**Background**
Cells with small robots change grippers several times an hour. Changing by hand stops the cell and loses the taught position. We need a pneumatic automatic tool changer: one half stays on the robot, one half on each gripper, and the robot couples and parts them itself. Volume is 1,200 pairs a year.

**Goals**
- Carry a 20 kg payload, with 40 Nm of bending and 60 Nm of torque at the joint, acceleration included.
- Work on 4.5 to 8 bar.
- Keep the tool on if the air fails.
- Allow release by hand without mains air.
- Couple with the axes up to 1 mm apart, and return the tool within 0.05 mm at the joint.
- Pass eight air lines up to 8 bar, each at least 4 mm² open, and nine signals of 24 V, 2 A.
- Last one million changes, with service every 250,000.

**Constraints**
- Robot side: ISO 9409-1-31.5-4-M5. Larger wrists use an adapter.
- Gripper side: six M5 screws and two 5 mm dowels on a 69 mm circle.
- Existing stands hold each tool on four M5 pins, 54.6 mm apart along faces 82.6 mm apart, 3.8 mm above the gripper's face.
- Air connections take M5 push-in fittings. Cables end in nine-way D-sub connectors.
- At most 45 mm from robot face to gripper face, 120 mm across the body and 1.3 kg a pair. The cable connection may reach 95 mm from the axis.
- Indoor use, with dust and oil mist. The cell shuts off the lines and signals before parting and monitors lock pressure.
- The maker builds robot accessories. It has a machine shop and assembly room, and regional suppliers of castings, mouldings, sheet metal, forgings, sintered parts, springs, electronics, heat treatment and plating.

## Design

**How hard the halves must be pulled together**

The halves meet on their rims, so the tool tips about the nearest edge of the rim, the flat 49 mm from the axis. Bending of 40 Nm asks for 40 / 0.049 = 816 N. The payload's weight adds 200 N, the line air up to 120 N and eight squeezed rubber seals up to 160 N. The lock must therefore pull with about 1,300 N at 4.5 bar, even with poor grease.

Torque is a separate matter. Two pins on a 99 mm circle take 60 / 0.099 = 606 N each.

**A piston around the lock**

A plain disc piston is the obvious choice. It would have to sit above the locking spigot: 17.5 mm of bore, 7.5 of stroke, about 7 of piston, 13.5 for the flange screws and 9.5 of tool plate make 55 mm, against 45 allowed.

A ring piston surrounds the lock instead. Its cylinder is 89 mm outside and 66 inside, 2,800 mm², so 5.5 bar gives 1,540 N. The centre stays free for the spigot and the robot's screws. Face to face, the pair takes 31 + 9.5 = 40.5 mm.

**Four plungers under a lip**

The spigot on the tool has a 48 mm lip with a 40° bevel beneath it. Four 7 mm plungers slide inward under that bevel, driven by a 15° cone inside the piston. With friction at 0.15 this turns 1,540 N into about 2,600 N of pull. At friction 0.21 it gives about 1,830 N, which is 1,500 N at 4.5 bar.

Balls would touch the bevel at points. Conical plunger noses touch along a line and work however the plunger turns. Clamped, they reach 1.4 mm under the lip; released, they clear it by 0.2 mm. Plungers, bushes, piston and spigot are 440C, hardened to 58 HRC and ground.

**Holding on without air**

A 6° wedge would hold by friction alone, as the friction angle is 8.5°. But its last 0.6 mm of plunger travel would take 5.7 mm of stroke instead of 2.2, and unlock air would have to break it loose.

The 15° wedge is kept home by springs, with a safety land behind it. The springs press with 130 N when clamped. Without any friction that holds 130 / (tan 40° × tan 15°) = 578 N, against 160 N from the seals and 200 N of payload. A harder jerk can drive the piston back only to the land. There a 6° back taper turns the plungers' push towards locking. The plungers have then moved out less than 0.2 mm, so the tool sinks about 0.15 mm and stays on.

The piston's ring is thin. Between the inner O-ring groove and the skirt's outside lie 5.8 mm, so a 6 mm spring would break through. Thirty-six springs of 4 mm fit in 4.2 mm pockets, with solid steel left behind each plunger's line of contact.

**Unlocking at the lowest pressure**

Unlock air acts between the 81 mm skirt and the 89 mm cylinder, on 1,068 mm². At 4.5 bar that is 480 N. The springs take 171 N at full lift and the seals an estimated 110 N.

A hand pump on the unlock port releases a tool without mains air. If the seals have failed, two plugs come out of the roof and M3 screws draw the piston up.

**Finding the same place again**

The spigot's tapered top enters first, then two pointed pins. The round pin has 0.02 mm of play in its bush. The other is a diamond pin with 0.03 mm, relieved along the line between the pins to forgive pitch error. It is 4.5 mm against 5, so a tool turned half round stops about 2 mm short and cannot lock.

**Air and signals at the edge**

Eight lines pass through the rim in two groups of four. Each enters radially, turns down through a seal squeezed 0.5 mm of its 3 mm, and leaves radially. In the tool plate the risers are 2.8 mm and lean 10° inward, to open behind the fitting's stud.

Nine spring pins meet nine gold pads in a block on one side. The pins are pressed 1.0 mm of their 1.4 mm travel. Small boards join them to the D-subs.

**Making 1,200 pairs**

- Master body and tool plate are milled from 7075-T6 and hard anodised. Twelve hundred a year is few for a casting die, and solid stock has no pores between air passages. The cylinder opens downward for a boring bar. Its walls stand back 0.5 mm at the cross holes, so no O-ring runs over an edge.
- The face ring, which closes the cylinder, is turned from 304 stainless. Its collar guides and seals the piston's skirt.
- Piston, spigot, plungers, pins and bushes are turned, hardened and ground. The spigot has clearance holes only, so its threads lie in the tool plate.
- Contact blocks are milled from glass-filled nylon 6; lids are laser-cut acetal. The nylon melts at about 220 °C, hardly above lead-free solder, so a soldering trial must show that the contacts stay tight, or the blocks need a plastic that stands more heat. Pads are turned brass, gold plated.
- The air seals, 9,600 a year, are moulded in nitrile, which stands oil mist. In the usual 70 Shore A, all eight would push the halves apart with an estimated 300 N, too much for the lock with poor grease. At 50 Shore A the rubber's stiffness is about 2.5 MPa against 5.5, which gives 300 × 2.5 / 5.5 = 136 N. A batch is accepted only if its seals, squeezed 0.5 mm, push with at most 20 N each, or 160 N for eight.

Caps are turned from 303 stainless, and the lock springs are coiled from 0.4 mm wire. Screws, O-rings, index pin, plugs, D-subs, jack posts and spring pins are bought.

**Closing the mechanism from below**

Bushes, plungers and caps go in through the rim, then the index pin into the roof. The plungers are pushed inward until their heels lie at radius 32.7 mm, inside the piston's 33.1 mm bore. The piston then goes up with its O-rings and springs. The face ring follows with twelve screws, then release plugs, guide pins, air seals and the signal block. The tool half takes its guide bushes, spigot and signal block.

**Check against the brief**

- Bending 40 Nm: met by calculation, but without margin when the grease is poor. At 4.5 bar, with the payload also jerked downward at 1 g, good grease gives (2,100 − 160 − 400 − 120) N × 49 mm = 70 Nm before the faces open. With poor grease the same jerk leaves (1,500 − 160 − 400 − 120) N × 49 mm = 40 Nm, where air seals of 70 Shore A would leave 33 Nm; with the payload hanging still it leaves 50 Nm. The lock's pull with poor grease has to be tested before release. Plate strength at 8 bar is to be tested; the estimate is 280 MPa at the holes.
- Torque 60 Nm: met, with the pins rated at 72 Nm. At that rating each takes 727 N, and its 4 mm shank sees about 100 MPa in bending. Four 12.9 flange screws at 10 kN hold about 94 Nm at a friction of 0.15.
- 20 kg payload: met at the clamp, where payload, seals and line air take 200 + 160 + 120 = 480 N of the 1,500 N.
- 4.5 to 8 bar: unlocking is met by calculation, 480 N against 281. At 8 bar the estimated contact pressure at the noses is 3,900 MPa against a static limit of 4,200, a thin margin to be tested.
- Tool stays on without air: to be tested. The land should hold it, but under bending the faces can open slightly.
- Hand release: met. A wrist or adapter wider than 70 mm covers the two plugs, leaving the pump, or taking off the gripper and then the changer, through the key holes.
- 1 mm misalignment: met; the tightest lead-in, at the diamond pin, catches 2.05 mm.
- Return within 0.05 mm: met when new, with 0.03 mm of play at most in the pins; wear is to be tested.
- Eight lines of 4 mm²: met in section, about 4.7 mm² at the tightest riser. Whether the soft air seals hold 8 bar, and how fast they wear, has to be tested before release. There are no shut-off valves, so the lines depend on the cell.
- Nine signals, 2 A: met at the contacts, as the connectors carry 3 A and the spring pins 4 A; heating of the boards' tracks is to be tested.
- One million changes, with service every 250,000: to be tested. The springs' estimated fatigue margin is only about 1.2.
- Robot, gripper, stand, fitting and cable interfaces: met as drawn, with four M5 screw holes on a 31.5 mm circle and a 20 mm pilot; six M5 threads and two 5 mm dowel holes on 69 mm; stand threads 54.6 mm apart on faces 82.6 mm apart, 9.5 − 5.7 = 3.8 mm above the gripper's face; M5 ports; and nine-way D-subs.
- 45 mm height: met, 40.5 mm. The tool's signal block hangs 7.3 mm below the gripper face, so a gripper must stay clear of it on that side.
- 120 mm body: met, 109 mm over the edges of the caps. Cable connection: met at the connectors, 83.6 mm from the axis; the cables' own plugs reach further out. The 95 mm allowed leave them 11.4 mm, too little for an ordinary straight hood. This stays open: the buyer has to say whether the limit includes the plugs, and if it does, the signal blocks need connectors that face sideways.
- 1.3 kg: met, about 1.1 kg.
- Dust and oil mist: the lock is enclosed only when coupled and with a gripper covering the plate's through holes; wear in dust is to be tested.

No lock sensor is fitted. Lock pressure alone does not prove that a tool is present, nor does an empty stand prove that it is locked, as the plungers can also pinch the side of the lip. Before and after lifting, the cell must therefore get a signal back from the gripper, which the spring pins pass only with the faces within 1.0 mm.

design.py (build123d, millimetres) builds the pieces and their assembly, and ends with product, the parts list, where each made piece names the folder of its shop programs. Its other words: bodies: what moves as one, the first standing still; joins: how the copies of a body hold; joints: a tree, each at 0 in the pose drawn; after: joints that move first; holds_by: the pair that keeps a setting, or hand, or load; stops: copies that meet at the end of a range; followers: pushed along until they touch; springs: their two ends; order: each copy with the way it comes from, and how far; show: about six seconds of the product at work; stands: false if it is held, hung or bolted down; mounted: what a wall, door or bench holds; hosted: borne by the machine named in part_of; pushed: stays until it is moved on; part_of: the larger machine; yearly: how many are made in a year; spec: the ratings, loads, sizes and flows of such a product; turn: leaves its place by turning. Part 1 of 2:

FILE: design.py
"""Pneumatic robot tool changer for 20 kg: master half, tool half, eight air lines, nine signals.

Each half is drawn about its own axis with z = 0 on the face that meets the other half.
A ring piston in the master wedges four plungers under the lip of the tool half's spigot.
"""
from math import atan, cos, pi, radians, sin, sqrt, tan

from build123d import *


# Both halves
RADIUS, FLAT_Y = 54, 49
LUG_W, LUG_Y = 30, 58.3
LABEL_ANGLE, LABEL_R = 320, 53.4
PITCH = {2: 0.4, 2.5: 0.45, 3: 0.5, 5: 0.8}
GUIDE_R, GUIDE_ANGLES = 49.5, (225, 45)  # round pin, diamond pin
SENSOR_ANGLE = 315  # an M3 in the master faces a clearance hole in the tool plate
RING_SCREW_R, RING_SCREW_ANGLES = 27, [13.5 + 30 * k for k in range(12)]
LINE_R, LINE_D = 49.7, 2.5
LINE_ANGLES = [side + 11 * k for side in (0, 180) for k in (-1.5, -0.5, 0.5, 1.5)]
PORT_M, PORT_TAP, PORT_DRILL = 5, 5, 6.5  # M5 x 0.8 ports for push-in fittings
LINE_SEAT_D, LINE_SEAT_R = 10, 53.7
RISER_R, RISER_LEAN = 48.5, 10  # the master's risers lie inward and the tool's lean inward, to open behind a fitting's 4 mm stud
TOOL_RISER_R, TOOL_RISER_D = 49.5, 2.8  # leaves the line's full section beside that stud
PRESS, PLAY = 0.02, 0.04  # on the diameter
ROOT_R = 0.6  # in the shoulders of hardened pieces

# Master body
BODY_H, BORE_D, BORE_H = 26, 48.5, 17.5
RING_D, RING_T, RING_HOLE = 90.5, 2, 2.7
DECK_D, DECK_Z = 90, 31  # raised face for the robot with a 45 degree flank, which is also the cylinder's roof
WALL_R, CYLINDER_R, ROOF_Z = 33, 44.5, 27.3  # ring-shaped cylinder
EASE, EASE_Z, LEAD_ANGLE = 0.5, 14.6, 30  # both walls stand back to above the cross holes, so that no O-ring touches their edges
STOP_R, STOP_Z = 34.3, 27  # narrow stop under the roof, so that lock air reaches the raised piston's top
LABEL_Z, LABEL_H = 1.5, 10
FLANGE_R, FLANGE_ANGLES = 15.75, (45, 135, 225, 315)  # ISO 9409-1-31.5-4-M5
FLANGE_HOLE, FLANGE_SINK, FLANGE_SINK_H = 5.5, 9, 5
PILOT_D, PILOT_H, DOWEL_D, DOWEL_ANGLE = 19.98, 3, 5, 270  # pilot and dowel of that flange
SPARE_D, SPARE_ANGLE = 6, 102
VENT_W, VENT_H = 4, 1  # notch through which the cam room breathes
RING_TAP, RING_DRILL = 7, 8.5
LINE_Z = 14
UNLOCK_ANGLE, UNLOCK_Z, UNLOCK_SEAT_D, UNLOCK_SEAT_R = 233.5, 13, 20, 53
LOCK_ANGLE, LOCK_Z, LOCK_SEAT_D, LOCK_SEAT_R = 320, 22, 12, 53.4
UNLOCK_FEED_D = 3
LOCK_FEED_D, LOCK_FEED_L, LOCK_FEED_Z, LOCK_FEED_RISE = 1.5, 12, 20.9, 36  # from the port's mouth up over the O-ring's path
BLANK_R, BLANK_ANGLES, BLANK_SINK, BLANK_SINK_H = 50.5, (147, 327), 4.3, 1.9  # two sunk screws that keep spare threads clean
SMALL_TAP, SMALL_DRILL = 7, 8.5
SEAL_D, SEAL_BORE = 7, 3
SEAL_H, SEAL_POCKET_H, SEAL_BACK_BORE = 3, 2.5, 4.8  # the bore widens inward to take the squeezed rubber
CAP_D, CAP_T, CAP_SEAT_R, CAP_PRESS = 15, 4, 49.8, 0.05  # pressed in with sealant against the unlock air
SMALL_HEAD_H = 1.6

# Guide pins and their hardened bushes
GUIDE_D, GUIDE_PLAY, GUIDE_LAND, GUIDE_L, GUIDE_TIP_D = 5, 0.02, 1.5, 9.2, 1
GUIDE_SHANK_D, GUIDE_SHANK_L, KNOCK_OUT_D = 4, 7, 2.5  # a hole from above lets a worn pin be driven out
# The diamond pin forgives 0.05 in the pitch; it is the thinner one, so that a tool turned half round can't dock
DIAMOND_D, DIAMOND_PLAY, DIAMOND_LAND_W, DIAMOND_ANGLE = 4.5, 0.03, 1.5, 30
GUIDE_BUSH_D, GUIDE_BUSH_L, GUIDE_BUSH_HOLE = 6.6, 6, 6.2  # black, flush, and pressed down to the end of the reaming
BUSH_ENTRY, BUSH_LEAD, BUSH_LEAD_L = 0.3, 0.1, 0.4  # chamfers of all bushes

# Tool plate
PLATE_T, RECESS_D, RECESS_H = 9.5, 91, 2.5
NOTCH_X, NOTCH_Y = 22.5, 41.3
HEAD_HOLE_D, SENSOR_HOLE_D = 6, 6.6
TOOL_R, TOOL_ANGLES, TOOL_DOWEL_ANGLES = 34.5, range(0, 360, 60), (90, 270)
SMALL_R, SMALL_ANGLES = 30, (31, 149, 211, 329)
EDGE_R, EDGE_ANGLES, EDGE_D = 46, (28.5, 151.5, 208.5, 331.5), 4.5
PARK_X, PARK_Z, PARK_TAP, PARK_DRILL = 27.3, -5.7, 6, 7.5

# Spigot
SPIGOT_H, SPIGOT_BORE, NECK_R, LIP_R, TOP_R = 17, 35.5, 21.9, 24, 21.7
LIP_Z, BEVEL, LIP_ROUND = 13.2, 40, 0.3  # the lip's lower edge, and the slope of the locking bevel under it
NECK_Z = LIP_Z - (LIP_R - NECK_R) * tan(radians(BEVEL))
SPIGOT_FLOOR, FLOOR_FILLET, SPIGOT_HOLE, SPIGOT_PILOT_D, SPIGOT_PILOT_H = 4, 0.8, 8, 16, 3
SPIGOT_SCREW_R, SPIGOT_SCREW_ANGLES, SPIGOT_SCREW_HOLE = 12.5, range(0, 360, 90), 5.5
KEY_R, KEY_HOLE = 14.1, 5.5  # through floor and plate: a ball-end key reaches the robot flange's screws with the tool on

# Plungers; their place is the radius of the nose's tip. Nose and heel are cones that lie on bevel and wedge along a line
PLUNGER_Z, PLUNGER_ANGLES, NOSE_D, NOSE_DOME, NOSE_BLEND = 10, (30, 120, 210, 300), 7, 10, 0.5
NOSE_CROWN, HEEL_CROWN = 0.03, 0.015  # the cones bulge so much, to keep the load off the ends of these lines
PLUNGER_L, COLLAR_D, COLLAR_L = 11.5, 7.6, 2.2
HEEL_FLAT_R, HEEL_WEDGE_R, HEEL_BLEND = 0.6, 2.4, 1.5
BUSH_D, BUSH_L, BUSH_R, MOUTH_D, BUSH_WAY_D = 9, 5.8, 24.7, 7.5, 9.2  # hardened guide, pressed in through the rim
RESERVE = 0.6  # spare travel: 0.25 for the give under the locking force, the rest for tolerances and wear
PLUNGER_R, PLUNGER_STROKE = 22, 2.2  # with no tool and the piston on its stop; travel from there that lets the lip out
HEEL_R, CLAMPED_R = PLUNGER_R + PLUNGER_L, PLUNGER_R + RESERVE
LOADING = HEEL_R - COLLAR_L - BUSH_R - BUSH_L  # travel inward that lets the piston in

# Piston, its seals and springs, and the face ring's collar
STROKE, WEDGE, RELIEF_R = 7.5, 15, 35.8
CREST_R, CREST_Z, CREST_ROUND, BACK_TAPER = 34.2, 6, 1.2, 6  # safety land: here the plungers cannot drive the piston back
SKIRT_R, SKIRT_LEAD, FLANGE_Z = 40.5, 0.4, 14.5
COLLAR_R, COLLAR_H, COLLAR_FIT_Z = 44, 14, 5.4
GUIDE_GAP, SEAL_GAP = 0.05, 0.1  # on the radius
CORD, GROOVE_W, GROOVE_H = 2.5, 3.2, 2.2  # sliding O-rings
INNER_CORD, INNER_W, INNER_H = 2, 2.6, 1.7  # the piston's inner O-ring, slimmer to leave a wall beside the spring pockets
GROOVE_ROOT = 0.5  # in the grooves of the hardened piston
STATIC_CORD, STATIC_W, STATIC_H = 1.5, 2, 1.2  # the collar's O-ring
HEAD_SEAL_Z, SKIRT_SEAL_Z, COLLAR_SEAL_Z = 17.1, 11.6, 3.8
PISTON_TOP, EASE_R = STOP_Z - STROKE, CYLINDER_R + EASE
SPRING_R, SPRING_POCKET_D, SPRING_Z, SPRING_STEP = 37.6, 4.2, 6, 8
# Solid steel stands behind each plunger, and the ninth place after it is left for the index pin or a release screw
SPRING_ANGLES = [a + SPRING_STEP * k for a in PLUNGER_ANGLES for k in range(1, 11) if k != 9]
SPRING_D, SPRING_WIRE, SPRING_COILS, SPRING_FREE = 4, 0.4, 25.5, 35.5  # soft, to last millions of strokes; together 130 N on the clamped wedge
ROOF_HOLE_R = 37.8  # index pin and release screws
INDEX_ANGLE, INDEX_D, INDEX_L, INDEX_HOLE, INDEX_DEPTH = 102, 3, 14, 3.3, 11  # pin from the roof that keeps the piston from turning
INDEX_SEAT_D = INDEX_D - PRESS  # the pin also plugs the roof against the lock air
CLAMPED_LIFT = RESERVE / tan(radians(WEDGE))
# Release without mains air: a hand pump on the unlock port. If that fails, two plugs come out of the roof,
# M3 screws go into the piston and their nuts draw it up. The plugs lie below the robot's face
RELEASE_ANGLES, RELEASE_TAP, RELEASE_DRILL, PLUG_L, PLUG_SINK = (12, 192), 4.5, 6, 3, 0.4

# Ratings, greased: the wedge and the lip's bevel turn the piston's push into about 2,600 N of pull, 300 N of it for the air seals.
# Without air the springs keep the wedge home, and under an overload the land behind it keeps the tool on
RATED_BAR, MOST_BAR, FRICTION, TORQUE_NM = 5.5, 8, 0.15, 72
PISTON_N = RATED_BAR / 10 * pi * (CYLINDER_R ** 2 - WALL_R ** 2)
PLUNGERS_N = PISTON_N / tan(radians(WEDGE) + atan(FRICTION)) - FRICTION * PISTON_N
LOCK_N = round(PLUNGERS_N / (tan(radians(BEVEL) + atan(FRICTION)) + FRICTION), -2)

# Signal module; y runs back from its front, z away from its contact face
MODULE_Y, MASTER_SETBACK, TOOL_SETBACK = -77, 2, 0.5
BLOCK_H, BLOCK_L, STEP_Y, BOX_L, LID_T = 13.7, 27.5, 18.5, 20, 1
LEDGE_Z, LEDGE_T, MOUNT_X, MOUNT_Y, MOUNT_HOLE = 4, 8, 8, 23, 3.4  # ledge that lies on the lug
POCKET_W, POCKET_Z, WELL_L, WELL_Z, CORNER_R = 20, 5.6, 5.2, 2.5, 2
LID_SCREWS, LID_HOLE, LID_THREAD = [(x, y) for x in (-12.4, 12.4) for y in (7.7, 16.5)], 2.2, 5
CONTACT_PITCH, CONTACT_ROWS, CONTACT_D, TAIL_D, TAIL_Z = 3.5, (11.5, 16.5), 2, 1, 9.8
PAD_D, PAD_T, PAD_PRESS = 2.5, 0.4, 0.025
BARB_Z, BARB_L, BARB_NECK_D, BARB_NECK_L = 3.8, 1.2, 1.7, 1.2
POGO_COLLAR_D, POGO_COLLAR_T, POGO_OUT, POGO_STEM_D, POGO_HEAD_D, POGO_TRAVEL = 2.7, 0.4, 3.1, 1.3, 2, 1.4
BOARD_W, BOARD_T, BOARD_FRONT, BOARD_BACK, BOARD_HOLE = 19, 1.6, 4.6, 18.3, 1.2
# D-sub 9, IEC 60807 shell E
DSUB_Z, DSUB_W, DSUB_H, DSUB_T, DSUB_NOSE = 8.1, 30.8, 12.5, 0.8, 5.8
DSUB_PITCH, DSUB_ROWS, POST_X = 2.77, 2.84, 12.5
PLUG_SIZE, SOCKET_SIZE, REAR_SIZE, REAR_L, SHELL_T = (17.7, 9.2), (16.3, 7.9), (19.3, 10.7), 4, 0.4
CUP_D, CUP_L, POST_STUD, POST_TAP, POST_DRILL = DSUB_ROWS - BOARD_T, 8, 7, 7, 8.5
BOARD_Z = DSUB_Z - BOARD_T / 2
# The nine ways: row 0 is the long one
WAYS = [(k - 2, 0) for k in range(5)] + [(k - 1.5, 1) for k in range(4)]
CONTACTS = [(k * CONTACT_PITCH, CONTACT_ROWS[row]) for k, row in WAYS]
DSUB_PINS = [(k * DSUB_PITCH, (row - 0.5) * DSUB_ROWS) for k, row in WAYS]
MOUNTS = [(x, MODULE_Y + MOUNT_Y) for x in (-MOUNT_X, MOUNT_X)]
MASTER_LUG_T, TOOL_LUG_T = MASTER_SETBACK + LEDGE_Z, TOOL_SETBACK + LEDGE_Z

TILT, APPROACH, PIVOT_Z, SLOW = 45, 70, 37.5, 9
LEVEL = TOOL_SETBACK + BLOCK_H + LID_T + SMALL_HEAD_H

UP = (Align.CENTER, Align.CENTER, Align.MIN)
DOWN = (Align.CENTER, Align.CENTER, Align.MAX)
LOCK_FEED = Rot(0, 0, LOCK_ANGLE) * Pos(LOCK_SEAT_R, 0, LOCK_FEED_Z) * Rot(0, 90 + LOCK_FEED_RISE, 0)
TOOL_RISERS = [Rot(0, 0, a) * Pos(TOOL_RISER_R, 0, 0) * Rot(0, RISER_LEAN, 0) * Pos(0, 0, 1) for a in LINE_ANGLES]
TOOL_RISER_L = 1 + PLATE_T / 2 / cos(radians(RISER_LEAN))


def polar(r, angle):
    return r * cos(radians(angle)), r * sin(radians(angle))


def above(r, angles, z=0):
    """Places on a circle of a face that looks up."""
    return [Pos(*polar(r, a), z) for a in angles]


def below(r, angles, z=0):
    """Places on a circle of a face that looks down."""
    return [place * Rot(180, 0, 0) for place in above(r, angles, z)]


def rim(r, angles, z):
    """Places that look radially outward."""
    return [Rot(0, 0, a) * Pos(r, 0, z) * Rot(0, 90, 0) for a in angles]


def bore(d, depth, point=False):
    """A hole under the current places, flat or with a drill's point."""
    Cylinder(d / 2, depth, align=DOWN, mode=Mode.SUBTRACT)
    if point:
        with Locations((0, 0, -depth)):
            Cone(0, d / 2, d / 2 / tan(radians(70)), align=DOWN, mode=Mode.SUBTRACT)


def tapped(m, depth, drilled):
    bore(m, depth)
    bore(m - PITCH[m], drilled, point=True)


def port(seat_d):
    """An M5 air port under a flat seat."""
    Cylinder(seat_d / 2, 2, align=UP, mode=Mode.SUBTRACT)
    tapped(PORT_M, PORT_TAP, PORT_DRILL)


def turned(points, mode=Mode.ADD):
    """Revolves a closed (r, z) outline about z."""
    with BuildSketch(Plane.XZ) as section:
        Polygon(*points, align=None)
    revolve(section.sketch, Axis.Z, mode=mode)


def rounds_at(builder, z):
    """The circular edges at one height, smallest first."""
    return builder.edges().filter_by(GeomType.CIRCLE).filter_by_position(Axis.Z, z - 0.01, z + 0.01).sort_by(SortBy.RADIUS)


def groove(r0, r1, z, width=GROOVE_W):
    turned([(r0, z - width / 2), (r1, z - width / 2), (r1, z + width / 2), (r0, z + width / 2)], Mode.SUBTRACT)


def lead(depth):
    """The length of a lead-in for an O-ring."""
    return depth / tan(radians(LEAD_ANGLE))


def outline(lug=False, notches=False):
    """The disc with its two flats, the module's lug, and the notches for the tool stand."""
    with BuildSketch() as plan:
        Circle(RADIUS)
        Rectangle(2 * RADIUS + 2, 2 * FLAT_Y, mode=Mode.INTERSECT)
        if notches:
            with GridLocations(2 * NOTCH_X + RADIUS, 2 * NOTCH_Y + RADIUS, 2, 2):
                Rectangle(RADIUS, RADIUS, mode=Mode.SUBTRACT)
        if lug:
            Rectangle(LUG_W, LUG_Y, align=(Align.CENTER, Align.MAX))
    return plan.sketch


def cylinder_profile():
    """The ring-shaped cylinder, up its outer wall and down its inner one."""
    run_z = EASE_Z + lead(EASE)
    return [(RING_D / 2, RING_T), (EASE_R, RING_T + lead(RING_D / 2 - EASE_R)), (EASE_R, EASE_Z), (CYLINDER_R, run_z), (CYLINDER_R, ROOF_Z),
            (STOP_R, ROOF_Z), (STOP_R, STOP_Z), (WALL_R, STOP_Z), (WALL_R, run_z), (WALL_R - EASE, EASE_Z), (WALL_R - EASE, RING_T)]


def make_master_body():
    with BuildPart() as body:
        extrude(outline(), DECK_Z)
        turned([(DECK_D / 2, DECK_Z), (DECK_D / 2 + DECK_Z - BODY_H, BODY_H), (RADIUS + 1, BODY_H), (RADIUS + 1, DECK_Z)], Mode.SUBTRACT)
        extrude(outline(lug=True), MASTER_LUG_T)
        with Locations((0, 0, DECK_Z)):
            Cylinder(PILOT_D / 2, PILOT_H, align=UP)
        chamfer(body.edges().sort_by(Axis.Z)[-1], 0.5)
        # Bore, seat of the face ring, the cylinder and the holes in its roof
        Cylinder(BORE_D / 2, BORE_H, align=UP, mode=Mode.SUBTRACT)
        Cylinder(RING_D / 2, RING_T, align=UP, mode=Mode.SUBTRACT)
        turned(cylinder_profile(), Mode.SUBTRACT)
        for d, angles in ((PORT_M, RELEASE_ANGLES), (INDEX_SEAT_D, [INDEX_ANGLE])):
            with Locations(above(ROOF_HOLE_R, angles, DECK_Z)):
                bore(d, DECK_Z - ROOF_Z)
        with Locations((0, -(BORE_D / 2 + WALL_R) / 2, RING_T)):
            Box(VENT_W, WALL_R - BORE_D / 2 + 2, VENT_H, align=UP, mode=Mode.SUBTRACT)
        # Robot flange
        with Locations(below(FLANGE_R, FLANGE_ANGLES, BORE_H)):
            bore(FLANGE_SINK, FLANGE_SINK_H)
            bore(FLANGE_HOLE, BODY_H)
        for d, angle in ((DOWEL_D, DOWEL_ANGLE), (SPARE_D, SPARE_ANGLE)):
            with Locations(below(FLANGE_R, [angle], BORE_H)):
                bore(d, BODY_H)
        # Holes in the underside
        with Locations(below(RING_SCREW_R, RING_SCREW_ANGLES, RING_T)):
            tapped(2.5, RING_TAP, RING_DRILL)
        with Locations(below(LINE_R, LINE_ANGLES)):
            bore(SEAL_D, SEAL_POCKET_H)
        with Locations(below(RISER_R, LINE_ANGLES, SEAL_POCKET_H)):
            bore(LINE_D, LINE_Z - SEAL_POCKET_H)
        with Locations(below(GUIDE_R, GUIDE_ANGLES)):
            bore(GUIDE_SHANK_D, GUIDE_SHANK_L + 0.5)
            bore(GUIDE_SHANK_D - 0.2, GUIDE_SHANK_L + 1.5, point=True)
            bore(KNOCK_OUT_D, DECK_Z)
        with Locations(below(GUIDE_R, [SENSOR_ANGLE])):
            tapped(3, SMALL_TAP, SMALL_DRILL)
        with Locations(below(BLANK_R, BLANK_ANGLES)):
            bore(BLANK_SINK, BLANK_SINK_H)
            tapped(2, SMALL_TAP, SMALL_DRILL)
        with Locations([(x, y, MASTER_LUG_T) for x, y in MOUNTS]):
            bore(3, MASTER_LUG_T)
        # Plunger seats, reached through the rim
        with Locations(rim(RADIUS, PLUNGER_ANGLES, PLUNGER_Z)):
            bore(CAP_D, RADIUS - CAP_SEAT_R)
            bore(BUSH_WAY_D, RADIUS - SKIRT_R)
            bore(BUSH_D, RADIUS - BUSH_R)
            bore(MOUTH_D, RADIUS - NECK_R)
        # Air ports
        with Locations(rim(LINE_SEAT_R, LINE_ANGLES, LINE_Z)):
            port(LINE_SEAT_D)
        with Locations(rim(UNLOCK_SEAT_R, [UNLOCK_ANGLE], UNLOCK_Z)):
            port(UNLOCK_SEAT_D)
            bore(UNLOCK_FEED_D, UNLOCK_SEAT_R - SKIRT_R)
        with Locations(rim(LOCK_SEAT_R, [LOCK_ANGLE], LOCK_Z)):
            port(LOCK_SEAT_D)
        with Locations(LOCK_FEED):
            bore(LOCK_FEED_D, LOCK_FEED_L, point=True)
        with Locations(rim(LABEL_R, [LABEL_ANGLE], LABEL_Z + LABEL_H / 2)):
            Box(LABEL_H, RADIUS, 2, align=UP, mode=Mode.SUBTRACT)
    return body.part


def make_face_ring():
    plate_r, fit_r, gland_r = RING_D / 2 - GUIDE_GAP, EASE_R - GUIDE_GAP, SKIRT_R + GUIDE_GAP
    with BuildPart() as ring:
        turned([(BORE_D / 2, 0), (plate_r, 0), (plate_r, RING_T), (fit_r, RING_T), (fit_r, COLLAR_FIT_Z), (COLLAR_R, COLLAR_FIT_Z + fit_r - COLLAR_R),
                (COLLAR_R, COLLAR_H), (gland_r, COLLAR_H), (gland_r, RING_T), (BORE_D / 2, RING_T)])
        chamfer(rounds_at(ring, COLLAR_H), 0.3)
        groove(EASE_R - STATIC_H, EASE_R, COLLAR_SEAL_Z, STATIC_W)
        groove(SKIRT_R, SKIRT_R + GROOVE_H, SKIRT_SEAL_Z)
        with Locations(below(RING_SCREW_R, RING_SCREW_ANGLES)):
            bore(RING_HOLE, RING_T)
    return ring.part


def cam_profile():
    """The piston's inside from the skirt up: relief, 45 degree ramp, crest, back taper, wedge, bore."""
    wedge, back, bore_r = tan(radians(WEDGE)), tan(radians(BACK_TAPER)), WALL_R + SEAL_GAP
    touch_r, touch_z = HEEL_R + HEEL_CROWN, PLUNGER_Z + HEEL_FLAT_R
    rise = (touch_r + wedge * (touch_z - CREST_Z) - CREST_R) / (wedge + back)
    return [(RELIEF_R, RING_T), (RELIEF_R, CREST_Z - RELIEF_R + CREST_R), (CREST_R, CREST_Z), (CREST_R + back * rise, CREST_Z + rise),
            (bore_r, touch_z + (touch_r - bore_r) / wedge), (bore_r, PISTON_TOP)]


def skirt_profile():
    """The piston's outside from the skirt up: lead-in, skirt, flange."""
    flange_r = CYLINDER_R - GUIDE_GAP
    return [(SKIRT_R - SKIRT_LEAD, RING_T), (SKIRT_R, RING_T + lead(SKIRT_LEAD)), (SKIRT_R, FLANGE_Z), (flange_r, FLANGE_Z), (flange_r, PISTON_TOP)]


def make_piston():
    with BuildPart() as piston:
        turned(skirt_profile() + cam_profile()[::-1])
        fillet(rounds_at(piston, FLANGE_Z)[0], ROOT_R)
        fillet(rounds_at(piston, CREST_Z)[0], CREST_ROUND)
        groove(CYLINDER_R - GROOVE_H, CYLINDER_R, HEAD_SEAL_Z)
        groove(WALL_R, WALL_R + INNER_H, HEAD_SEAL_Z, INNER_W)
        for side in (-1, 1):
            fillet(rounds_at(piston, HEAD_SEAL_Z + side * GROOVE_W / 2)[0], GROOVE_ROOT)
            fillet(rounds_at(piston, HEAD_SEAL_Z + side * INNER_W / 2)[-1], GROOVE_ROOT)
        with Locations(above(SPRING_R, SPRING_ANGLES, PISTON_TOP)):
            bore(SPRING_POCKET_D, PISTON_TOP - SPRING_Z, point=True)
        with Locations(above(ROOF_HOLE_R, [INDEX_ANGLE], PISTON_TOP)):
            bore(INDEX_HOLE, INDEX_DEPTH, point=True)
        with Locations(above(ROOF_HOLE_R, RELEASE_ANGLES, PISTON_TOP)):
            tapped(3, RELEASE_TAP, RELEASE_DRILL)
    return piston.part


def plunger_profile():
    """From the tip: the nose's cone, stem, collar, and the heel's cones for ramp and wedge."""
    r, bevel, collar_r = (NOSE_D - PLAY) / 2, tan(radians(BEVEL)), COLLAR_D / 2
    tip_r = LIP_Z - PLUNGER_Z - bevel * (LIP_R - CLAMPED_R) - NOSE_CROWN / cos(radians(BEVEL))
    wedge_z = PLUNGER_L - (HEEL_WEDGE_R - HEEL_FLAT_R) * tan(radians(WEDGE))
    return [(0, 0), (tip_r, 0), (r, (r - tip_r) / bevel), (r, PLUNGER_L - COLLAR_L), (collar_r, PLUNGER_L - COLLAR_L),
            (collar_r, wedge_z - collar_r + HEEL_WEDGE_R), (HEEL_WEDGE_R, wedge_z), (HEEL_FLAT_R, PLUNGER_L), (0, PLUNGER_L)]


def plunger_section():
    points = plunger_profile()
    with BuildSketch() as section:
        with BuildLine():
            Polyline(*points[-2:], *points[:2])
            SagittaArc(*points[1:3], -NOSE_CROWN)
            Polyline(*points[2:-2])
            SagittaArc(*points[-3:-1], -HEEL_CROWN)
        make_face()
        with Locations((0, NOSE_DOME)):
            Circle(NOSE_DOME, mode=Mode.INTERSECT)
        for corners, radius in ((slice(2), NOSE_BLEND), (slice(-2, None), HEEL_BLEND)):
            fillet(section.vertices().filter_by_position(Axis.X, 0.1, COLLAR_D).sort_by(Axis.Y)[corners], radius)
    return section.sketch


def make_plunger():
    with BuildPart() as plunger:
        revolve(Plane.XZ * plunger_section(), Axis.Z)
    return plunger.part


def bush_profile(bore_d, seat_d, length):
    """From the end that is pressed in first, up the outside and down the bore."""
    r, inner = (seat_d + PRESS) / 2, bore_d / 2
    return [(r - BUSH_LEAD, 0), (r, BUSH_LEAD_L), (r, length), (inner + BUSH_ENTRY, length), (inner, length - BUSH_ENTRY), (inner, 0)]


def make_bush(bore_d, seat_d, length):
    with BuildPart() as bush:
        turned(bush_profile(bore_d, seat_d, length))
    return bush.part


def make_cap():
    r = (CAP_D + CAP_PRESS) / 2
    with BuildPart() as cap:
        turned([(0, 0), (r - 0.2, 0), (r, 0.6), (r, CAP_T), (0, CAP_T)])
    return cap.part


def make_guide_pin(d=GUIDE_D - GUIDE_PLAY):
    r, shank = d / 2, (GUIDE_SHANK_D + PRESS) / 2
    with BuildPart() as pin:
        turned([(0, -GUIDE_SHANK_L), (shank - 0.2, -GUIDE_SHANK_L), (shank, 0.6 - GUIDE_SHANK_L), (shank, 0), (r, 0),
                (r, GUIDE_LAND), (GUIDE_TIP_D / 2, GUIDE_L), (0, GUIDE_L)])
    return pin.part


def diamond():
    """Four flats that leave two lands, toward +y and -y."""
    slope = tan(radians(DIAMOND_ANGLE))
    y = sqrt((DIAMOND_D - DIAMOND_PLAY) ** 2 - DIAMOND_LAND_W ** 2) / 2 + DIAMOND_LAND_W / 2 / slope
    return [(0, y), (-y * slope, 0), (0, -y), (y * slope, 0)]


def make_diamond_pin():
    round_pin = make_guide_pin(DIAMOND_D - DIAMOND_PLAY)
    with BuildPart() as pin:
        add(round_pin)
        with BuildSketch():
            Circle(DIAMOND_D)
            Polygon(*diamond(), align=None, mode=Mode.SUBTRACT)
        extrude(amount=GUIDE_L, mode=Mode.SUBTRACT)
    return pin.part


def make_air_seal():
    with BuildPart() as seal:
        Cylinder((SEAL_D - PLAY) / 2, SEAL_H, align=UP)
        fillet(seal.edges().sort_by(Axis.Z)[-1], 0.5)
        Cone(SEAL_BACK_BORE / 2, SEAL_BORE / 2, SEAL_H, align=UP, mode=Mode.SUBTRACT)
    return seal.part


def make_lock_spring():
    with BuildPart() as spring:
        Cylinder(SPRING_D / 2, ROOF_Z - SPRING_Z, align=UP)
        Hole(SPRING_D / 2 - SPRING_WIRE)
    return spring.part


def park_places():
    """Tapped holes for the pins that hang the tool in its stand."""
    return [Pos(x, side * NOTCH_Y, PARK_Z) * Rot(-90 * side, 0, 0) for x in (-PARK_X, PARK_X) for side in (-1, 1)]


def make_tool_plate():
    with BuildPart() as plate:
        extrude(outline(notches=True), -PLATE_T)
        extrude(outline(lug=True, notches=True), -TOOL_LUG_T)
        bore(RECESS_D, RECESS_H)
        bore(SPIGOT_PILOT_D, PLATE_T)
        chamfer(rounds_at(plate, -RECESS_H)[0], ROOT_R + 0.1)
        for d, r, angles in ((HEAD_HOLE_D, RING_SCREW_R, RING_SCREW_ANGLES), (GUIDE_BUSH_HOLE, GUIDE_R, GUIDE_ANGLES),
                             (SENSOR_HOLE_D, GUIDE_R, [SENSOR_ANGLE]), (EDGE_D, EDGE_R, EDGE_ANGLES),
                             (DOWEL_D, TOOL_R, TOOL_DOWEL_ANGLES), (5, TOOL_R, TOOL_ANGLES),  # dowels and M5 for the tool
                             (3, SMALL_R, SMALL_ANGLES), (5, SPIGOT_SCREW_R, SPIGOT_SCREW_ANGLES),  # M3, M5
                             (KEY_HOLE, KEY_R, FLANGE_ANGLES)):
            with Locations(above(r, angles)):
                bore(d, PLATE_T)
        with Locations(above(GUIDE_R, GUIDE_ANGLES)):
            bore(GUIDE_BUSH_D, GUIDE_BUSH_L)
        with Locations(MOUNTS):
            bore(3, TOOL_LUG_T)
        with Locations(TOOL_RISERS):
            bore(TOOL_RISER_D, TOOL_RISER_L, point=True)
        with Locations(rim(LINE_SEAT_R, LINE_ANGLES, -PLATE_T / 2)):
            port(LINE_SEAT_D)
        with Locations(park_places()):
            tapped(5, PARK_TAP, PARK_DRILL)
        with Locations(rim(LABEL_R, [LABEL_ANGLE], 0)):
            Box(RADIUS, RADIUS, 2, align=UP, mode=Mode.SUBTRACT)
    return plate.part


def make_spigot():
    pilot_r, pilot_z, floor_z = (SPIGOT_PILOT_D - GUIDE_PLAY) / 2, -RECESS_H - SPIGOT_PILOT_H, SPIGOT_FLOOR - RECESS_H
    with BuildPart() as spigot:
        turned([(SPIGOT_HOLE / 2, pilot_z), (pilot_r - 0.5, pilot_z), (pilot_r, pilot_z + 0.5), (pilot_r, -RECESS_H), (NECK_R, -RECESS_H),
                (NECK_R, NECK_Z), (LIP_R, LIP_Z), (LIP_R, SPIGOT_H - LIP_R + TOP_R), (TOP_R, SPIGOT_H),
                (SPIGOT_BORE / 2, SPIGOT_H), (SPIGOT_BORE / 2, floor_z), (SPIGOT_HOLE / 2, floor_z)])
        fillet(rounds_at(spigot, floor_z)[-1], FLOOR_FILLET)
        fillet(rounds_at(spigot, -RECESS_H)[0], ROOT_R)
        fillet(rounds_at(spigot, LIP_Z), LIP_ROUND)
        for d, r, angles in ((SPIGOT_SCREW_HOLE, SPIGOT_SCREW_R, SPIGOT_SCREW_ANGLES), (KEY_HOLE, KEY_R, FLANGE_ANGLES)):
            with Locations(above(r, angles, floor_z)):
                bore(d, SPIGOT_FLOOR)
    return spigot.part


def make_module_block():
    front = (Align.CENTER, Align.MIN, Align.MIN)
    with BuildPart() as block:
        with BuildSketch(Plane.YZ):
            Polygon((0, 0), (STEP_Y, 0), (STEP_Y, LEDGE_Z), (BLOCK_L, LEDGE_Z), (BLOCK_L, LEDGE_Z + LEDGE_T),
                    (BOX_L, LEDGE_Z + LEDGE_T), (BOX_L, BLOCK_H), (0, BLOCK_H), align=None)
        extrude(amount=LUG_W / 2, both=True)
        for length, z in ((STEP_Y, POCKET_Z), (WELL_L, WELL_Z)):
            with BuildSketch(Plane.XY.offset(z)):
                RectangleRounded(POCKET_W, 2 * length, CORNER_R)
            extrude(amount=BLOCK_H, mode=Mode.SUBTRACT)
        with Locations(Plane.XY.offset(BLOCK_H)):
            with Locations(CONTACTS):
                bore(CONTACT_D, BLOCK_H)
            with Locations(LID_SCREWS):
                bore(LID_HOLE, BLOCK_H - LID_THREAD)
                bore(2, BLOCK_H)
            with Locations((-MOUNT_X, MOUNT_Y), (MOUNT_X, MOUNT_Y)):
                bore(MOUNT_HOLE, BLOCK_H)
        with Locations(Plane.XZ), Locations((-POST_X, DSUB_Z), (POST_X, DSUB_Z)):
            tapped(3, POST_TAP, POST_DRILL)
    return block.part


def make_module_lid():
    with BuildPart() as lid:
        with BuildSketch():
            Rectangle(LUG_W, BOX_L, align=(Align.CENTER, Align.MIN))
            with Locations(LID_SCREWS):
                Circle(LID_HOLE / 2, mode=Mode.SUBTRACT)
        extrude(amount=LID_T)
    return lid.part


def make_board():
    with BuildPart() as board:
        with BuildSketch():
            with Locations((0, (BOARD_FRONT + BOARD_BACK) / 2)):
                RectangleRounded(BOARD_W, BOARD_BACK - BOARD_FRONT, CORNER_R)
            with Locations(CONTACTS):
                Circle(BOARD_HOLE / 2, mode=Mode.SUBTRACT)
        extrude(amount=BOARD_T)
    return board.part


def contact_profile(head_d, head_t):
    """Head, press shank, a neck and a barb that the plastic closes behind, the board's shoulder, the tail."""
    r, neck, foot = (CONTACT_D + PAD_PRESS) / 2, BARB_NECK_D / 2, BARB_Z - BARB_NECK_L
    return [(0, -head_t), (head_d / 2, -head_t), (head_d / 2, 0), (r, 0), (r, foot), (neck, foot), (neck, BARB_Z), (r, BARB_Z), (r, BARB_Z + 0.3),
            (neck, BARB_Z + BARB_L), (neck, BOARD_Z), (TAIL_D / 2, BOARD_Z), (TAIL_D / 2, TAIL_Z), (0, TAIL_Z)]


def make_contact_pad():
    with BuildPart() as pad:
        turned(contact_profile(PAD_D, PAD_T))
    return pad.part


# Bought parts
def make_pogo_barrel():
    with BuildPart() as barrel:
        turned(contact_profile(POGO_COLLAR_D, POGO_COLLAR_T))
        Cylinder((POGO_STEM_D + PLAY) / 2, 2 * (3 + POGO_TRAVEL), mode=Mode.SUBTRACT)
    return barrel.part


def make_pogo_plunger():
    neck_z = -POGO_COLLAR_T - POGO_TRAVEL
    with BuildPart() as plunger:
        with Locations((0, 0, neck_z)):
            Cylinder(POGO_HEAD_D / 2, POGO_OUT + neck_z, align=DOWN)
            fillet(plunger.edges().sort_by(Axis.Z)[0], 0.9)
            Cylinder(POGO_STEM_D / 2, 3 - neck_z, align=UP)
    return plunger.part


def dee(size, inset=0):
    """The D of a D-sub: sides at 10 degrees, its wide side toward -y."""
    w, h, r = size[0] - 2 * inset, size[1] - 2 * inset, 2.6 - inset
    with BuildSketch() as shape:
        Trapezoid(w + 2 * r * (tan(radians(50)) - 1), h, 80)
        fillet(shape.vertices(), r)
    return shape.sketch


def make_dsub_shell(size):
    with BuildPart() as shell:
        with BuildSketch():
            RectangleRounded(DSUB_W, DSUB_H, 1)
            with GridLocations(2 * POST_X, 0, 2, 1):
                Circle(1.55, mode=Mode.SUBTRACT)
        extrude(amount=DSUB_T)
        extrude(dee(size), DSUB_T + DSUB_NOSE)
        extrude(dee(REAR_SIZE), -REAR_L)
        extrude(dee(size, SHELL_T), 10, both=True, mode=Mode.SUBTRACT)
    return shell.part


def make_dsub_insert(size, height, hole):
    with BuildPart() as insert:
        extrude(dee(size, SHELL_T), height)
        extrude(dee(size, SHELL_T), -REAR_L)
        with Locations(DSUB_PINS):
            Cylinder(CUP_D / 2, 2 * REAR_L, mode=Mode.SUBTRACT)
            Cylinder(hole / 2, height, align=UP, mode=Mode.SUBTRACT)
    return insert.part


def make_dsub_pin():
    with BuildPart() as pin:
        Cylinder(0.5, DSUB_T + DSUB_NOSE - 0.5, align=UP)
        fillet(pin.edges().sort_by(Axis.Z)[-1], 0.4)
        Cylinder(CUP_D / 2, CUP_L, align=DOWN)
    return pin.part


def make_dsub_sleeve():
    with BuildPart() as sleeve:
        Cylinder(0.9, DSUB_T + DSUB_NOSE, align=UP)
        Cylinder(0.52, DSUB_T + DSUB_NOSE, align=UP, mode=Mode.SUBTRACT)
        Cylinder(CUP_D / 2, CUP_L, align=DOWN)
    return sleeve.part


def make_jack_post():
    """M3 stud, and a 4-40 UNC hole for the cable's screw."""
    with BuildPart() as post:
        with BuildSketch():
            RegularPolygon(4.75 / 2, 6, major_radius=False)
        extrude(amount=DSUB_NOSE - 1.5)
        Cylinder(2.3, DSUB_NOSE, align=UP)
        Cylinder(1.5, POST_STUD, align=DOWN)
        with Locations((0, 0, DSUB_NOSE)):
            bore(2.85, 4.8)
    return post.part


def make_screw(m, length, head_d, head_h, round_r, key, socket_h, cross=False):
    with BuildPart() as screw:
        Cylinder(head_d / 2, head_h, align=UP)
        fillet(screw.edges().sort_by(Axis.Z)[-1], round_r)
        Cylinder(m / 2, length, align=DOWN)
        with BuildSketch(Plane.XY.offset(head_h)):
            if cross:
                Rectangle(key, key / 4)
                Rectangle(key / 4, key)
            else:
                RegularPolygon(key / 2, 6, major_radius=False)
        extrude(amount=-socket_h, mode=Mode.SUBTRACT)
    return screw.part


def make_release_plug():
    with BuildPart() as plug:
        Cylinder(PORT_M / 2, PLUG_L, align=DOWN)
        chamfer(plug.edges().sort_by(Axis.Z)[0], 0.6)
        with BuildSketch():
            RegularPolygon(2.5 / 2, 6, major_radius=False)
        extrude(amount=-1.2, mode=Mode.SUBTRACT)
    return plug.part


def make_index_pin():
    with BuildPart() as pin:
        Cylinder(INDEX_D / 2, INDEX_L, align=UP)
        chamfer(pin.edges().filter_by(GeomType.CIRCLE), 0.3)
    return pin.part


def make_o_ring(bore_d, cord=CORD):
    with BuildPart() as ring:
        Torus((bore_d + cord) / 2, cord / 2)
    return ring.part

TOOL = Pos(0, 0, LEVEL)
MASTER = TOOL * Pos(0, 0, PIVOT_Z) * Rot(-TILT, 0, 0) * Pos(0, 0, APPROACH - PIVOT_Z)
MASTER_MODULE = MASTER * Pos(0, MODULE_Y, MASTER_SETBACK)
TOOL_MODULE = TOOL * Pos(0, MODULE_Y, -TOOL_SETBACK) * Rot(0, 180, 0)
MODULES = (MASTER_MODULE, TOOL_MODULE)
DSUB = Pos(0, 0, DSUB_Z) * Rot(90, 0, 0)
LARGE_RING, INNER_RING, SKIRT_RING, COLLAR_RING = 2 * (CYLINDER_R - CORD), 2 * WALL_R, 2 * SKIRT_R, 2 * (EASE_R - STATIC_CORD)
GUIDE_PIN, DIAMOND_PIN = [MASTER * Rot(0, 0, a) * Pos(GUIDE_R, 0, 0) * Rot(180, 0, 0) for a in GUIDE_ANGLES]
GUIDE_BUSH, DIAMOND_BUSH = [TOOL * p for p in above(GUIDE_R, GUIDE_ANGLES, -GUIDE_BUSH_L)]

if __name__ == "__main__":
    plunger, bush, cap, air_seal, spring = make_plunger(), make_bush(NOSE_D, BUSH_D, BUSH_L), make_cap(), make_air_seal(), make_lock_spring()
    block, lid, board, pad, post = make_module_block(), make_module_lid(), make_board(), make_contact_pad(), make_jack_post()
    barrel, pogo, dsub_pin, dsub_sleeve = make_pogo_barrel(), make_pogo_plunger(), make_dsub_pin(), make_dsub_sleeve()
    ring_screw, spigot_screw = make_screw(2.5, 8, 5, 2.1, 1.55, 2, 1), make_screw(5, 10, 8.5, 5, 0.5, 4, 2.7)
    blank_screw, lid_screw = [make_screw(2, length, 4, SMALL_HEAD_H, 0.9, 2, 1, cross=True) for length in (4, 14)]
    mount_screw, release_plug = make_screw(3, 12, 5.7, 1.65, 1.4, 2, 1.1), make_release_plug()
    assembly = Compound(children=[
        TOOL * make_tool_plate(),  # Tool plate-1
        TOOL * make_spigot(),  # Spigot-1
        *[TOOL * p * spigot_screw for p in above(SPIGOT_SCREW_R, SPIGOT_SCREW_ANGLES, SPIGOT_FLOOR - RECESS_H)],  # Spigot screw
        GUIDE_BUSH * make_bush(GUIDE_D, GUIDE_BUSH_D, GUIDE_BUSH_L),  # Guide bush-1
        DIAMOND_BUSH * make_bush(DIAMOND_D, GUIDE_BUSH_D, GUIDE_BUSH_L),  # Diamond bush-1
        MASTER * make_master_body(),  # Master body-1
        MASTER * make_face_ring(),  # Face ring-1
        MASTER * make_piston(),  # Piston-1
        MASTER * Pos(*polar(ROOF_HOLE_R, INDEX_ANGLE), DECK_Z - PLUG_SINK - INDEX_L) * make_index_pin(),  # Index pin-1
        MASTER * Pos(0, 0, COLLAR_SEAL_Z) * make_o_ring(COLLAR_RING, STATIC_CORD),  # Collar O-ring-1
        MASTER * Pos(0, 0, HEAD_SEAL_Z) * make_o_ring(LARGE_RING),  # Large O-ring-1
        MASTER * Pos(0, 0, HEAD_SEAL_Z) * make_o_ring(INNER_RING, INNER_CORD),  # Inner O-ring-1
        MASTER * Pos(0, 0, SKIRT_SEAL_Z) * make_o_ring(SKIRT_RING),  # Skirt O-ring-1
        *[MASTER * p * spring for p in above(SPRING_R, SPRING_ANGLES, SPRING_Z)],  # Lock spring
        *[MASTER * p * plunger for p in rim(PLUNGER_R, PLUNGER_ANGLES, PLUNGER_Z)],  # Plunger
        *[MASTER * p * bush for p in rim(BUSH_R, PLUNGER_ANGLES, PLUNGER_Z)],  # Plunger bush
        *[MASTER * p * cap for p in rim(CAP_SEAT_R, PLUNGER_ANGLES, PLUNGER_Z)],  # Cap
        *[MASTER * p * release_plug for p in above(ROOF_HOLE_R, RELEASE_ANGLES, DECK_Z - PLUG_SINK)],  # Release plug
        *[MASTER * p * ring_screw for p in below(RING_SCREW_R, RING_SCREW_ANGLES)],  # Ring screw
        GUIDE_PIN * make_guide_pin(),  # Guide pin-1
        DIAMOND_PIN * make_diamond_pin(),  # Diamond pin-1
        *[MASTER * p * air_seal for p in below(LINE_R, LINE_ANGLES, SEAL_POCKET_H)],  # Air seal
        *[MASTER * p * blank_screw for p in below(BLANK_R, BLANK_ANGLES, BLANK_SINK_H)],  # Blanking screw
        *[m * block for m in MODULES],  # Module block
        *[m * Pos(0, 0, BLOCK_H) * lid for m in MODULES],  # Module lid
        *[m * Pos(x, MOUNT_Y, LEDGE_Z + LEDGE_T) * mount_screw for m in MODULES for x in (-MOUNT_X, MOUNT_X)],  # Module screw
        *[m * DSUB * Pos(x, 0, DSUB_T) * post for m in MODULES for x in (-POST_X, POST_X)],  # Jack post
        *[MASTER_MODULE * Pos(x, y, BLOCK_H + LID_T) * lid_screw for x, y in LID_SCREWS],  # Bright lid screw
        *[MASTER_MODULE * Pos(x, y) * pad for x, y in CONTACTS],  # Contact pad
        MASTER_MODULE * Pos(0, 0, BOARD_Z) * board,  # Master board-1
        MASTER_MODULE * DSUB * make_dsub_shell(PLUG_SIZE),  # Plug shell-1
        MASTER_MODULE * DSUB * make_dsub_insert(PLUG_SIZE, DSUB_T, 1),  # Plug insert-1
        *[MASTER_MODULE * DSUB * Pos(x, y) * dsub_pin for x, y in DSUB_PINS],  # Plug contact
        *[TOOL_MODULE * Pos(x, y, BLOCK_H + LID_T) * lid_screw for x, y in LID_SCREWS],  # Black lid screw
        *[TOOL_MODULE * Pos(x, y) * barrel for x, y in CONTACTS],  # Contact barrel
        *[TOOL_MODULE * Pos(x, y) * pogo for x, y in CONTACTS],  # Contact tip
        TOOL_MODULE * Pos(0, 0, BOARD_Z) * board,  # Tool board-1
        TOOL_MODULE * DSUB * make_dsub_shell(SOCKET_SIZE),  # Socket shell-1
        TOOL_MODULE * DSUB * make_dsub_insert(SOCKET_SIZE, DSUB_T + DSUB_NOSE, 1.8),  # Socket insert-1
        *[TOOL_MODULE * DSUB * Pos(x, y) * dsub_sleeve for x, y in DSUB_PINS],  # Socket contact
    ])


def copies(name, last, first=1):
    return [f"{name}-{k}" for k in range(first, last + 1)]


def at(frame, x=0, y=0, z=0):
    return list((frame * Pos(x, y, z)).position)


def way(frame, x=0, y=0, z=0):
    return list(Vector(at(frame, x, y, z)) - frame.position)


def put(names, direction, travel, **more):
    return {"put": names, "from": direction, "travel": travel, **more}


def made(folder, material, finish):
    return {"folder": folder, "material": material, "finish": finish}


def bought(name, material, finish, grams, **more):
    return {"bought": name, "material": material, "finish": finish, "grams": grams, **more}


def stud(m, length):
    return [{"male": True, "d": m, "pitch": PITCH[m], "from": [0, 0, 0], "to": [0, 0, -length]}]


def air(frame, angle, inlet, outlet, clear):
    """A passage between two (r, z) places."""
    ends = [at(frame, *polar(r, angle), z) for r, z in (inlet, outlet)]
    return {"of": "air", "bar": MOST_BAR, "bore": clear, "in": ends[0], "out": ends[1]}


def module_steps(frame, k, contacts, dsub, board, lid_screws):
    """Contacts into the block, connector and board over their tails, lid, and all onto the lug."""
    parts = [f"{dsub} shell-1", f"{dsub} insert-1", *copies(f"{dsub} contact", 9)]
    return [
        {"group": f"{dsub} unit", "steps": [{"put": parts}, put([board], way(frame, y=1), 10)]},
        {"group": f"{dsub} module", "steps": [
            {"put": [f"Module block-{k}"]},
            put(contacts, way(frame, z=-1), 15),
            put([f"@{dsub} unit"], way(frame, z=1), 20),
            put(copies("Jack post", 2 * k, 2 * k - 1), way(frame, y=-1), 15),
            put([f"Module lid-{k}"], way(frame, z=1), 10),
            put(copies(lid_screws, 4), way(frame, z=1), 20)]},
        put([f"@{dsub} module"], way(frame, z=1), 35),
        put(copies("Module screw", 2 * k, 2 * k - 1), way(frame, z=1), 30)]


AXIS, UNDER = way(MASTER, z=1), way(MASTER, z=-1)
OUTWARD = [way(MASTER, *polar(1, a)) for a in PLUNGER_ANGLES]
SPRINGS = copies("Lock spring", len(SPRING_ANGLES))
PISTON_SEALS, COLLAR_SEALS = ["Large O-ring-1", "Inner O-ring-1"], ["Collar O-ring-1", "Skirt O-ring-1"]
GUIDE_PINS, GUIDE_BUSHES = ["Guide pin-1", "Diamond pin-1"], ["Guide bush-1", "Diamond bush-1"]
PLUG, SOCKET = "D-sub 9 plug, solder cups, 3 A", "D-sub 9 socket, solder cups, 3 A"
POGO = "barbed spring contact pin 2 x 13, travel 1.4, 0.7 N, 4 A"
RELEASED = {"release": STROKE, **{f"plunger {k}": PLUNGER_STROKE for k in range(1, 5)}}

product = {
    "name": "Pneumatic robot tool changer",
    "yearly": 1200,
    "part_of": "industrial robot",
    "stands": False,
    "mounted": ["Tool plate-1", "Master body-1"],
    "pieces": {
        "Master body": made("master_body", "aluminium 7075-T6", "#3a3d40 anodised aluminium"),
        "Tool plate": made("tool_plate", "aluminium 7075-T6", "#3a3d40 anodised aluminium"),
        "Face ring": made("face_ring", "stainless steel 304", "brushed stainless steel"),
        "Piston": made("piston", "stainless steel 440C", "stainless steel"),
        "Spigot": made("spigot", "stainless steel 440C", "blackened steel"),
        "Plunger": made("plunger", "stainless steel 440C", "stainless steel"),
        "Plunger bush": made("plunger_bush", "stainless steel 440C", "stainless steel"),
        "Guide pin": made("guide_pin", "stainless steel 440C", "stainless steel"),
        "Diamond pin": made("diamond_pin", "stainless steel 440C", "stainless steel"),
        "Guide bush": made("guide_bush", "stainless steel 440C", "blackened steel"),
        "Diamond bush": made("diamond_bush", "stainless steel 440C", "blackened steel"),
        "Cap": made("cap", "stainless steel 303", "polished stainless steel"),
        "Lock spring": made("lock_spring", "spring steel", "blackened steel"),  # phosphated
        "Air seal": made("air_seal", "rubber NBR", "#c4c48e rubber"),
        "Module block": made("module_block", "PA6-GF30", "black plastic"),
        "Module lid": made("module_lid", "acetal (POM)", "black plastic"),
        "Contact pad": made("contact_pad", "brass C360", "gold"),
        "Master board": made("master_board", "FR4", "green"),
        "Tool board": made("tool_board", "FR4", "green"),
        "Large O-ring": {"bought": f"ORING {LARGE_RING:g}x{CORD}", "material": "rubber NBR"},
        "Inner O-ring": {"bought": f"ORING {INNER_RING:g}x{INNER_CORD}", "material": "rubber NBR"},
        "Skirt O-ring": {"bought": f"ORING {SKIRT_RING:g}x{CORD}", "material": "rubber NBR"},
        "Collar O-ring": {"bought": f"ORING {COLLAR_RING:g}x{STATIC_CORD}", "material": "rubber NBR"},
        "Index pin": {"bought": f"ISO2338 {INDEX_D}x{INDEX_L}", "finish": "stainless steel"},
        "Ring screw": bought("ISO 14583 pan screw M2.5x8", "stainless steel 304", "stainless steel", 0.5, threads=stud(2.5, 8)),
        "Release plug": {"bought": f"ISO4026 M{PORT_M}x{PLUG_L}", "finish": "stainless steel"},
        "Spigot screw": {"bought": "ISO4762 M5x10", "finish": "blackened steel"},
        "Module screw": {"bought": "ISO7380 M3x12", "finish": "blackened steel"},
        "Blanking screw": {"bought": "ISO7045 M2x4", "finish": "stainless steel"},
        "Bright lid screw": {"bought": "ISO7045 M2x14", "finish": "stainless steel"},
        "Black lid screw": {"bought": "ISO7045 M2x14", "finish": "blackened steel"},
        "Jack post": bought("D-sub jack post 4-40 UNC, M3 stud", "brass C360", "nickel", 1, threads=stud(3, POST_STUD)),
        "Plug shell": bought(PLUG, "steel DC01", "nickel", 3),
        "Plug insert": bought(PLUG, "PBT-GF30 V0", "dark grey plastic", 1),
        "Plug contact": bought(PLUG, "brass C260", "nickel", 0.1),
        "Socket shell": bought(SOCKET, "steel DC01", "nickel", 3),
        "Socket insert": bought(SOCKET, "PBT-GF30 V0", "black plastic", 1.5),
        "Socket contact": bought(SOCKET, "phosphor bronze", "nickel", 0.1),
        "Contact barrel": bought(POGO, "brass C360", "gold", 0.15),
        "Contact tip": bought(POGO, "brass C360", "gold", 0.1)},
    "bodies": {
        "tool": ["Tool plate-1"],
        "master": ["Master body-1", "Face ring-1", "Index pin-1", *COLLAR_SEALS, *GUIDE_PINS, *copies("Plunger bush", 4), *copies("Cap", 4),
                   *copies("Ring screw", 12), *copies("Air seal", 8), *copies("Blanking screw", 2), *copies("Release plug", 2), *SPRINGS,
                   "Module block-1", "Module lid-1", *copies("Module screw", 2), *copies("Jack post", 2), *copies("Bright lid screw", 4),
                   *copies("Contact pad", 9), "Master board-1", "Plug shell-1", "Plug insert-1", *copies("Plug contact", 9)],
        "piston": ["Piston-1", *PISTON_SEALS],
        **{f"plunger {k}": [f"Plunger-{k}"] for k in range(1, 5)},
        **{f"tip {k}": [f"Contact tip-{k}"] for k in range(1, 10)}},
    # Screws go in with thread locker; caps, release plugs and index pin with sealant; only what carries the load is listed
    "joins": [
        *[[c, "Master body-1", "press"] for c in [*copies("Cap", 4), *copies("Plunger bush", 4), *GUIDE_PINS, "Index pin-1"]],
        *[[c, "Tool plate-1", "press"] for c in GUIDE_BUSHES],
        *[[c, "Master body-1", "glue"] for c in copies("Air seal", 8)],
        *[[c, "Module block-1", "press"] for c in copies("Contact pad", 9)],
        *[[c, "Module block-2", "press"] for c in copies("Contact barrel", 9)],
        *[[c, "Master board-1", "solder"] for c in copies("Contact pad", 9) + copies("Plug contact", 9)],
        *[[c, "Tool board-1", "solder"] for c in copies("Contact barrel", 9) + copies("Socket contact", 9)]],
    "joints": [
        {"name": "wrist", "type": "turn-slide", "on": "tool", "moves": "master", "hosted": True, "at": at(TOOL, z=PIVOT_Z),
         "axis": [0, 0, 1], "about": [1, 0, 0], "range": {"slide": [-APPROACH, 0], "turn": [0, TILT]},
         "after": {"wrist.turn": TILT, **RELEASED}},
        # Air drives the piston both ways, and holds it up against the springs
        {"name": "release", "type": "slide", "on": "master", "moves": "piston", "at": at(MASTER, z=PLUNGER_Z), "axis": AXIS,
         "range": [0, STROKE], "holds_by": "load"},
        *[{"name": f"plunger {k}", "type": "slide", "on": "master", "moves": f"plunger {k}", "at": at(MASTER, *polar(PLUNGER_R, a), PLUNGER_Z),
           "axis": OUTWARD[k - 1], "range": [-LOADING, PLUNGER_STROKE]} for k, a in enumerate(PLUNGER_ANGLES, 1)],
        *[{"name": f"tip {k}", "type": "slide", "on": "tool", "moves": f"tip {k}", "at": at(TOOL_MODULE, x, y), "axis": [0, 0, -1],
           "range": [0, POGO_TRAVEL]} for k, (x, y) in enumerate(CONTACTS, 1)]],
    "stops": [
        {"joint": "release", "at": 0, "between": ["Piston-1", "Face ring-1"]},
        {"joint": "release", "at": STROKE, "between": ["Piston-1", "Master body-1"]},
        {"joint": "wrist.slide", "at": -APPROACH, "between": ["Master body-1", "Tool plate-1"]}],
    "followers": [
        *[{"joint": f"plunger {k}", "between": [f"Plunger-{k}", "Spigot-1", "Piston-1"], "pushed": True} for k in range(1, 5)],
        *[{"joint": f"tip {k}", "between": [f"Contact tip-{k}", f"Contact pad-{CONTACTS.index((-x, y)) + 1}"], "toward": -1}
          for k, (x, y) in enumerate(CONTACTS, 1)]],
    "springs": [{"copy": f"Lock spring-{k}", "from": ["piston", at(MASTER, *polar(SPRING_R, a), SPRING_Z)],
                 "to": ["master", at(MASTER, *polar(SPRING_R, a), ROOF_Z)]} for k, a in enumerate(SPRING_ANGLES, 1)],
